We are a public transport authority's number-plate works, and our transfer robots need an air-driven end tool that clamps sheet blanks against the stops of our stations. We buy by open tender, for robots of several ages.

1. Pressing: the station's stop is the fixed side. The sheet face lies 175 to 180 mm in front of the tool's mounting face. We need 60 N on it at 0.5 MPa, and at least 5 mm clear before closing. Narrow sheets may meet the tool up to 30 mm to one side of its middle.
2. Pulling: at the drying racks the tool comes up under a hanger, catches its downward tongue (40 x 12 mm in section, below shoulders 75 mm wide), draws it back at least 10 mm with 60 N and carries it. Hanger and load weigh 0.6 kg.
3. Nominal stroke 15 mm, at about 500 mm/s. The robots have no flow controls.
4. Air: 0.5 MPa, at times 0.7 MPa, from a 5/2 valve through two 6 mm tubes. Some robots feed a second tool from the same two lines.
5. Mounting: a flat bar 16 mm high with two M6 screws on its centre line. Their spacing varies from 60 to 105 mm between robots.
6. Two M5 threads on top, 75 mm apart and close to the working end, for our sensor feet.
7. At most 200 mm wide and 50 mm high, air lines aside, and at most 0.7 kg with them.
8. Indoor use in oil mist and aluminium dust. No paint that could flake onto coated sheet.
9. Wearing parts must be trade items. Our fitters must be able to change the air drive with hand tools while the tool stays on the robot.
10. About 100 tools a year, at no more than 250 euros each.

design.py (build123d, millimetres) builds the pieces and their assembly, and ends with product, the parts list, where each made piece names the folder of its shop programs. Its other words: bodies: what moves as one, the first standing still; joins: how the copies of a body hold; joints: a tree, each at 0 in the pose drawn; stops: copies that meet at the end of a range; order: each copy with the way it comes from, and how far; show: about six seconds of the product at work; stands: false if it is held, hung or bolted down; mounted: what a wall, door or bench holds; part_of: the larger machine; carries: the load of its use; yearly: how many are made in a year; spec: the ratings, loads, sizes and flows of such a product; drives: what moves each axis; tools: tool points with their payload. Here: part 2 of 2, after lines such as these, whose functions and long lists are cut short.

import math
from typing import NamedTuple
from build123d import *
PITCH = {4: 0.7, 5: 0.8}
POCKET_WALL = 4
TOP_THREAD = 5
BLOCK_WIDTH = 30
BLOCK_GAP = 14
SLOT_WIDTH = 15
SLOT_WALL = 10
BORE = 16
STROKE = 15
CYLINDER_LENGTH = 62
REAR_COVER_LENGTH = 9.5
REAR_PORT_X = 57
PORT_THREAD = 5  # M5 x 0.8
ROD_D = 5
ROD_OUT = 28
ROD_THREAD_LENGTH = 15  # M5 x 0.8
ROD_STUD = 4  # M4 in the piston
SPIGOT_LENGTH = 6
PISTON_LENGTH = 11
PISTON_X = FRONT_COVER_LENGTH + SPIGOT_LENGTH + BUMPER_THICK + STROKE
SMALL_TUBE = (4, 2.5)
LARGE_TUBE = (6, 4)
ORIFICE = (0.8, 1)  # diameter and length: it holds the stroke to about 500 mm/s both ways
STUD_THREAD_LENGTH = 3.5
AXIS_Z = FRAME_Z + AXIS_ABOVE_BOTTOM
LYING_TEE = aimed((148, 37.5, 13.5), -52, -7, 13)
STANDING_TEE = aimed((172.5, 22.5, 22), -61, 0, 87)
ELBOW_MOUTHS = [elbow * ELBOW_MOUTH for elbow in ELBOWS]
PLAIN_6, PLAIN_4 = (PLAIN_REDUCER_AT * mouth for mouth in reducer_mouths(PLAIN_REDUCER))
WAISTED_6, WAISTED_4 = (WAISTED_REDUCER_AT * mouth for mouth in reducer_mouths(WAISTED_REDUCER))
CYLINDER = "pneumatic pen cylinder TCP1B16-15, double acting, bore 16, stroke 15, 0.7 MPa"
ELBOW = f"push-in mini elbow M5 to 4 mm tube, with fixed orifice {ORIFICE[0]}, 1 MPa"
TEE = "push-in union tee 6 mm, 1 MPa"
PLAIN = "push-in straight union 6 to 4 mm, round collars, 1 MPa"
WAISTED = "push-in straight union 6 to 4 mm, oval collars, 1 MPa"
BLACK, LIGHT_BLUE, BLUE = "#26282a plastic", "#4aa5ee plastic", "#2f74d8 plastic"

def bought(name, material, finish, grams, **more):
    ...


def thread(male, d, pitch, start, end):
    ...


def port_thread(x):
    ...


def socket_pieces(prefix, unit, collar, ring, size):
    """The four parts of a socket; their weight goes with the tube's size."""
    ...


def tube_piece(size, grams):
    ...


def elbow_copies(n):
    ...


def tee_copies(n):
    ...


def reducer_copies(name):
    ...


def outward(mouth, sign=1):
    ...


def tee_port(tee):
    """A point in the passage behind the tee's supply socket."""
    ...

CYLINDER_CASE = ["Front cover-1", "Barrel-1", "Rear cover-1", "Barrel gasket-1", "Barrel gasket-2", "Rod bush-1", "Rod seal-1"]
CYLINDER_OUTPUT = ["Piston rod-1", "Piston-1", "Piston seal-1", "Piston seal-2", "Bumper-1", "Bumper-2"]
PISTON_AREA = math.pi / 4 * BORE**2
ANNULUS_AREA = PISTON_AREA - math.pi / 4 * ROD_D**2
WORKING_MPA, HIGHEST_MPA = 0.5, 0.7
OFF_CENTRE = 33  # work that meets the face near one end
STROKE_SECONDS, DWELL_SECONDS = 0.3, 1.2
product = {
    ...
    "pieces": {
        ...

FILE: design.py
        "Barrel": bought(CYLINDER, "stainless steel 304", "stainless steel", 13),
        "Rear cover": bought(CYLINDER, "aluminium 6061-T6", "anodised aluminium", 9, threads=[port_thread(CYLINDER_LENGTH - REAR_PORT_X)]),
        "Barrel gasket": bought(CYLINDER, "rubber NBR", "black rubber", 0.05),
        "Rod bush": bought(CYLINDER, "sintered bronze", "bronze", 1),
        "Rod seal": bought(CYLINDER, "rubber NBR", "black rubber", 0.1),
        "Piston rod": bought(CYLINDER, "stainless steel 304", "stainless steel", 10.5,
                             threads=[thread(True, ROD_D, PITCH[ROD_D], (ROD_THREAD_LENGTH, 0, 0), (0, 0, 0)),
                                      thread(True, ROD_STUD, PITCH[ROD_STUD], (ROD_OUT + PISTON_X, 0, 0), (ROD_OUT + PISTON_X + PISTON_LENGTH, 0, 0))]),
        "Piston": bought(CYLINDER, "aluminium 6061-T6", "aluminium", 4,
                         threads=[thread(False, ROD_STUD, PITCH[ROD_STUD], (0, 0, 0), (PISTON_LENGTH, 0, 0))]),
        "Piston seal": bought(CYLINDER, "rubber NBR", "black rubber", 0.25),
        "Bumper": bought(CYLINDER, "TPU", "#d8b45a plastic", 0.1),
        "Elbow stud": bought(ELBOW, "brass C360", "nickel", 2.9,
                             threads=[thread(True, PORT_THREAD, PITCH[PORT_THREAD], (0, 0, 0), (-STUD_THREAD_LENGTH, 0, 0))]),
        "Elbow gasket": bought(ELBOW, "rubber NBR", "black rubber", 0.02),
        "Elbow swivel ring": bought(ELBOW, "rubber NBR", "black rubber", 0.01),
        "Elbow body": bought(ELBOW, "PBT-GF30", BLACK, 0.8),
        **socket_pieces("Elbow", ELBOW, BLACK, "nickel", 3),
        "Tee body": bought(TEE, "PBT-GF30", BLACK, 5),
        **socket_pieces("Tee", TEE, LIGHT_BLUE, "nickel", 6),
        "Plain reducer body": bought(PLAIN, "PBT-GF30", BLACK, 2.5),
        **socket_pieces("Plain reducer large", PLAIN, BLUE, "brass", 6),
        **socket_pieces("Plain reducer small", PLAIN, BLUE, "brass", 4),
        "Waisted reducer body": bought(WAISTED, "PBT-GF30", BLACK, 2.2),
        **socket_pieces("Waisted reducer large", WAISTED, LIGHT_BLUE, "nickel", 6),
        **socket_pieces("Waisted reducer small", WAISTED, LIGHT_BLUE, "nickel", 4),
        "Front tube": tube_piece(SMALL_TUBE, 4.1),
        "Rear tube": tube_piece(SMALL_TUBE, 4),
        "Front link tube": tube_piece(LARGE_TUBE, 1.3),
        "Rear link tube": tube_piece(LARGE_TUBE, 0.9),
    },
    "bodies": {
        "frame": ["Crossbar-1", "U-frame-1", "Tray-1"],
        "slide": ["Slotted block-1", "Guide rod-1", "Guide rod-2", "Set screw-1", "Set screw-2", "Rod locknut-1", "Coupling nut-1", *CYLINDER_OUTPUT],
    },
    "joins": [
        ["Tray-1", "U-frame-1", "weld"],  # TIG fillets at both tabs, made from below in a jig
        *[[f"Guide bush-{n}", "Crossbar-1", "press"] for n in (1, 2, 3, 4)],
        *[[f"Elbow guide ring-{n}", f"Elbow body-{n}", "press"] for n in (1, 2)],
        ["Elbow lock ring-1", "Front tube-1", "clamp"],
        ["Waisted reducer small lock ring-1", "Front tube-1", "clamp"],
        ["Waisted reducer large lock ring-1", "Front link tube-1", "clamp"],
        ["Tee lock ring-4", "Front link tube-1", "clamp"],
        ["Elbow lock ring-2", "Rear tube-1", "clamp"],
        ["Plain reducer small lock ring-1", "Rear tube-1", "clamp"],
        ["Plain reducer large lock ring-1", "Rear link tube-1", "clamp"],
        ["Tee lock ring-1", "Rear link tube-1", "clamp"],
    ],
    "joints": [{"name": "clamp", "type": "slide", "on": "frame", "moves": "slide", "at": [0, 0, AXIS_Z], "axis": [-1, 0, 0], "range": [0, STROKE]}],
    "stops": [
        {"joint": "clamp", "at": 0, "between": ["Bumper-2", "Rear cover-1"]},
        {"joint": "clamp", "at": STROKE, "between": ["Bumper-1", "Front cover-1"]},
    ],
    # Rated and peak are the push at 0.5 and 0.7 MPa; the pull is a tenth less, 91 and 127 N
    "drives": [{"joint": "clamp", "by": ["Barrel-1", "Piston-1"], "rated": int(PISTON_AREA * WORKING_MPA), "peak": int(PISTON_AREA * HIGHEST_MPA),
                "speed": 500, "brake": False}],
    # The tool has one jaw. It pulls what is hooked in its slot, or presses work on a stop of the station, 170 to 183 from the mounting face
    "tools": [{"on": "Slotted block-1", "at": [-BLOCK_GAP - BLOCK_WIDTH, 0, AXIS_Z], "payload_kg": 0.6}],
    "order": [
        {"group": "welded frame", "steps": [
            {"put": ["U-frame-1"]},
            {"put": ["Tray-1"], "from": [0, 0, -1], "travel": 15},
        ]},
        {"put": ["Crossbar-1"]},
        # A stepped mandrel stops on the face of the crossbar, and leaves each bush flush
        {"put": ["Guide bush-1", "Guide bush-2"], "from": [1, 0, 0], "travel": 10},
        {"put": ["Guide bush-3", "Guide bush-4"], "from": [-1, 0, 0], "travel": 10},
        {"put": CYLINDER_CASE + CYLINDER_OUTPUT, "from": [1, 0, 0], "travel": 45},
        # Each nut is finished at its step by a deep socket over the rod; a gripper holds the locknut while the coupling nut is jammed on it
        {"put": ["Nose nut-1"], "from": [-1, 0, 0], "travel": 30},
        {"put": ["Rod locknut-1"], "from": [-1, 0, 0], "travel": 20},
        {"put": ["Coupling nut-1"], "from": [-1, 0, 0], "travel": 15},
        # The rod is turned until the nut's neck stands upright, and the block is lowered over it
        {"put": ["Slotted block-1"], "from": [0, 0, 1], "travel": 15},
        {"put": ["Guide rod-1", "Guide rod-2"], "from": [1, 0, 0], "travel": 55},
        {"put": ["Set screw-1"], "from": [0, -1, 0], "travel": 10},
        {"put": ["Set screw-2"], "from": [0, 1, 0], "travel": 10},
        # The tray screws draw the crossbar flat onto the tray, which sets its pitch, before the legs are screwed to it
        {"put": ["@welded frame"], "from": [0, 0, -1], "travel": 35},
        {"put": ["Tray screw-1", "Tray screw-2"], "from": [0, 0, -1], "travel": 12},
        {"put": ["Frame screw-1", "Frame screw-2"], "from": [0, -1, 0], "travel": 20},
        {"put": ["Frame screw-3", "Frame screw-4"], "from": [0, 1, 0], "travel": 20},
        {"put": elbow_copies(1), "from": [0, 0, 1], "travel": 15},
        {"put": elbow_copies(2), "from": [0, 0, 1], "travel": 15},
        {"group": "rear line", "steps": [
            {"put": reducer_copies("Plain reducer")},
            {"put": ["Rear link tube-1"], "from": outward(PLAIN_6), "travel": 17},
            {"put": tee_copies(1), "from": outward(LYING_TEE, -1), "travel": 17},
        ]},
        {"put": ["@rear line"], "from": [1, 0, 0], "travel": 30},
        {"group": "front line", "steps": [
            {"put": reducer_copies("Waisted reducer")},
            {"put": ["Front link tube-1"], "from": outward(WAISTED_6), "travel": 17},
            {"put": tee_copies(2), "from": outward(STANDING_TEE, -1), "travel": 17},
        ]},
        {"put": ["@front line"], "from": [1, 0, 0], "travel": 30},
        {"put": ["Rear tube-1"], "from": outward(ELBOW_MOUTHS[1]), "travel": 15},
        {"put": ["Front tube-1"], "from": outward(ELBOW_MOUTHS[0]), "travel": 15},
    ],
    "show": [
        {"move": {"clamp": end}, "seconds": seconds}
        for end in (STROKE, 0, STROKE, 0) for seconds in (STROKE_SECONDS, DWELL_SECONDS)
    ],
    "stands": False,
    # The host's bracket, a bar up to 16 high, lies on the outside of the U's base, above the tray's end lip; the slots set the tool sideways.
    # Two M6 screws are driven from the bracket's side into nuts inside the U; these parts are not drawn
    "mounted": ["U-frame-1"],
    "part_of": "take-out robot",
    "carries": [{"on": ["Slotted block-1"], "newtons": 6}],
    # Air, in place of wiring: the host's 5/2 valve gives 0.15 to 0.7 MPa, filtered to 40 microns, to one free port of each tee;
    # the other free port must lead on to a second tool, or be plugged. The host's stop circuit acts on that valve; the tool has no sensor or brake.
    # The orifice in each elbow meters the air in and out, so the host needs no speed controllers.
    # Out: lying tee, rear link tube, plain reducer, rear tube, rear elbow, rear chamber (100 N at 0.5 MPa).
    # Back: standing tee, front link tube, waisted reducer, front tube, front elbow, front chamber (91 N at 0.5 MPa).
    "spec": {
        "grams": 645,
        "mates": [["Crossbar-1", f"M{TOP_THREAD}"]],
        "work": [{"drive": "clamp", "by": "fluid", "out": "clamp", "travel": STROKE, "newtons": 60, "rated": int(PISTON_AREA * WORKING_MPA)}],
        "loads": [
            {"on": "Slotted block-1", "newtons": int(PISTON_AREA * HIGHEST_MPA), "way": [1, 0, 0], "at": [-BLOCK_GAP - BLOCK_WIDTH, 0, AXIS_Z]},
            {"on": "Slotted block-1", "newtons": int(PISTON_AREA * HIGHEST_MPA), "way": [1, 0, 0], "at": [-BLOCK_GAP - BLOCK_WIDTH, OFF_CENTRE, AXIS_Z]},
            {"on": "Slotted block-1", "newtons": int(ANNULUS_AREA * HIGHEST_MPA), "way": [-1, 0, 0], "at": [-BLOCK_GAP - SLOT_WALL - SLOT_WIDTH, 0, AXIS_Z]},
            {"in": "Barrel-1", "bar": 10 * HIGHEST_MPA},
        ],
        "flows": [
            {"of": "air", "bar": 10 * HIGHEST_MPA, "bore": ORIFICE[0], "in": tee_port(LYING_TEE),
             "out": [POCKET_WALL + CYLINDER_LENGTH - REAR_COVER_LENGTH - SPIGOT_LENGTH, 0, AXIS_Z]},
            {"of": "air", "bar": 10 * HIGHEST_MPA, "bore": ORIFICE[0], "in": tee_port(STANDING_TEE),
             "out": [POCKET_WALL + PISTON_X - STROKE / 2, 0, AXIS_Z + (BORE + ROD_D) / 4]},
        ],
    },
}
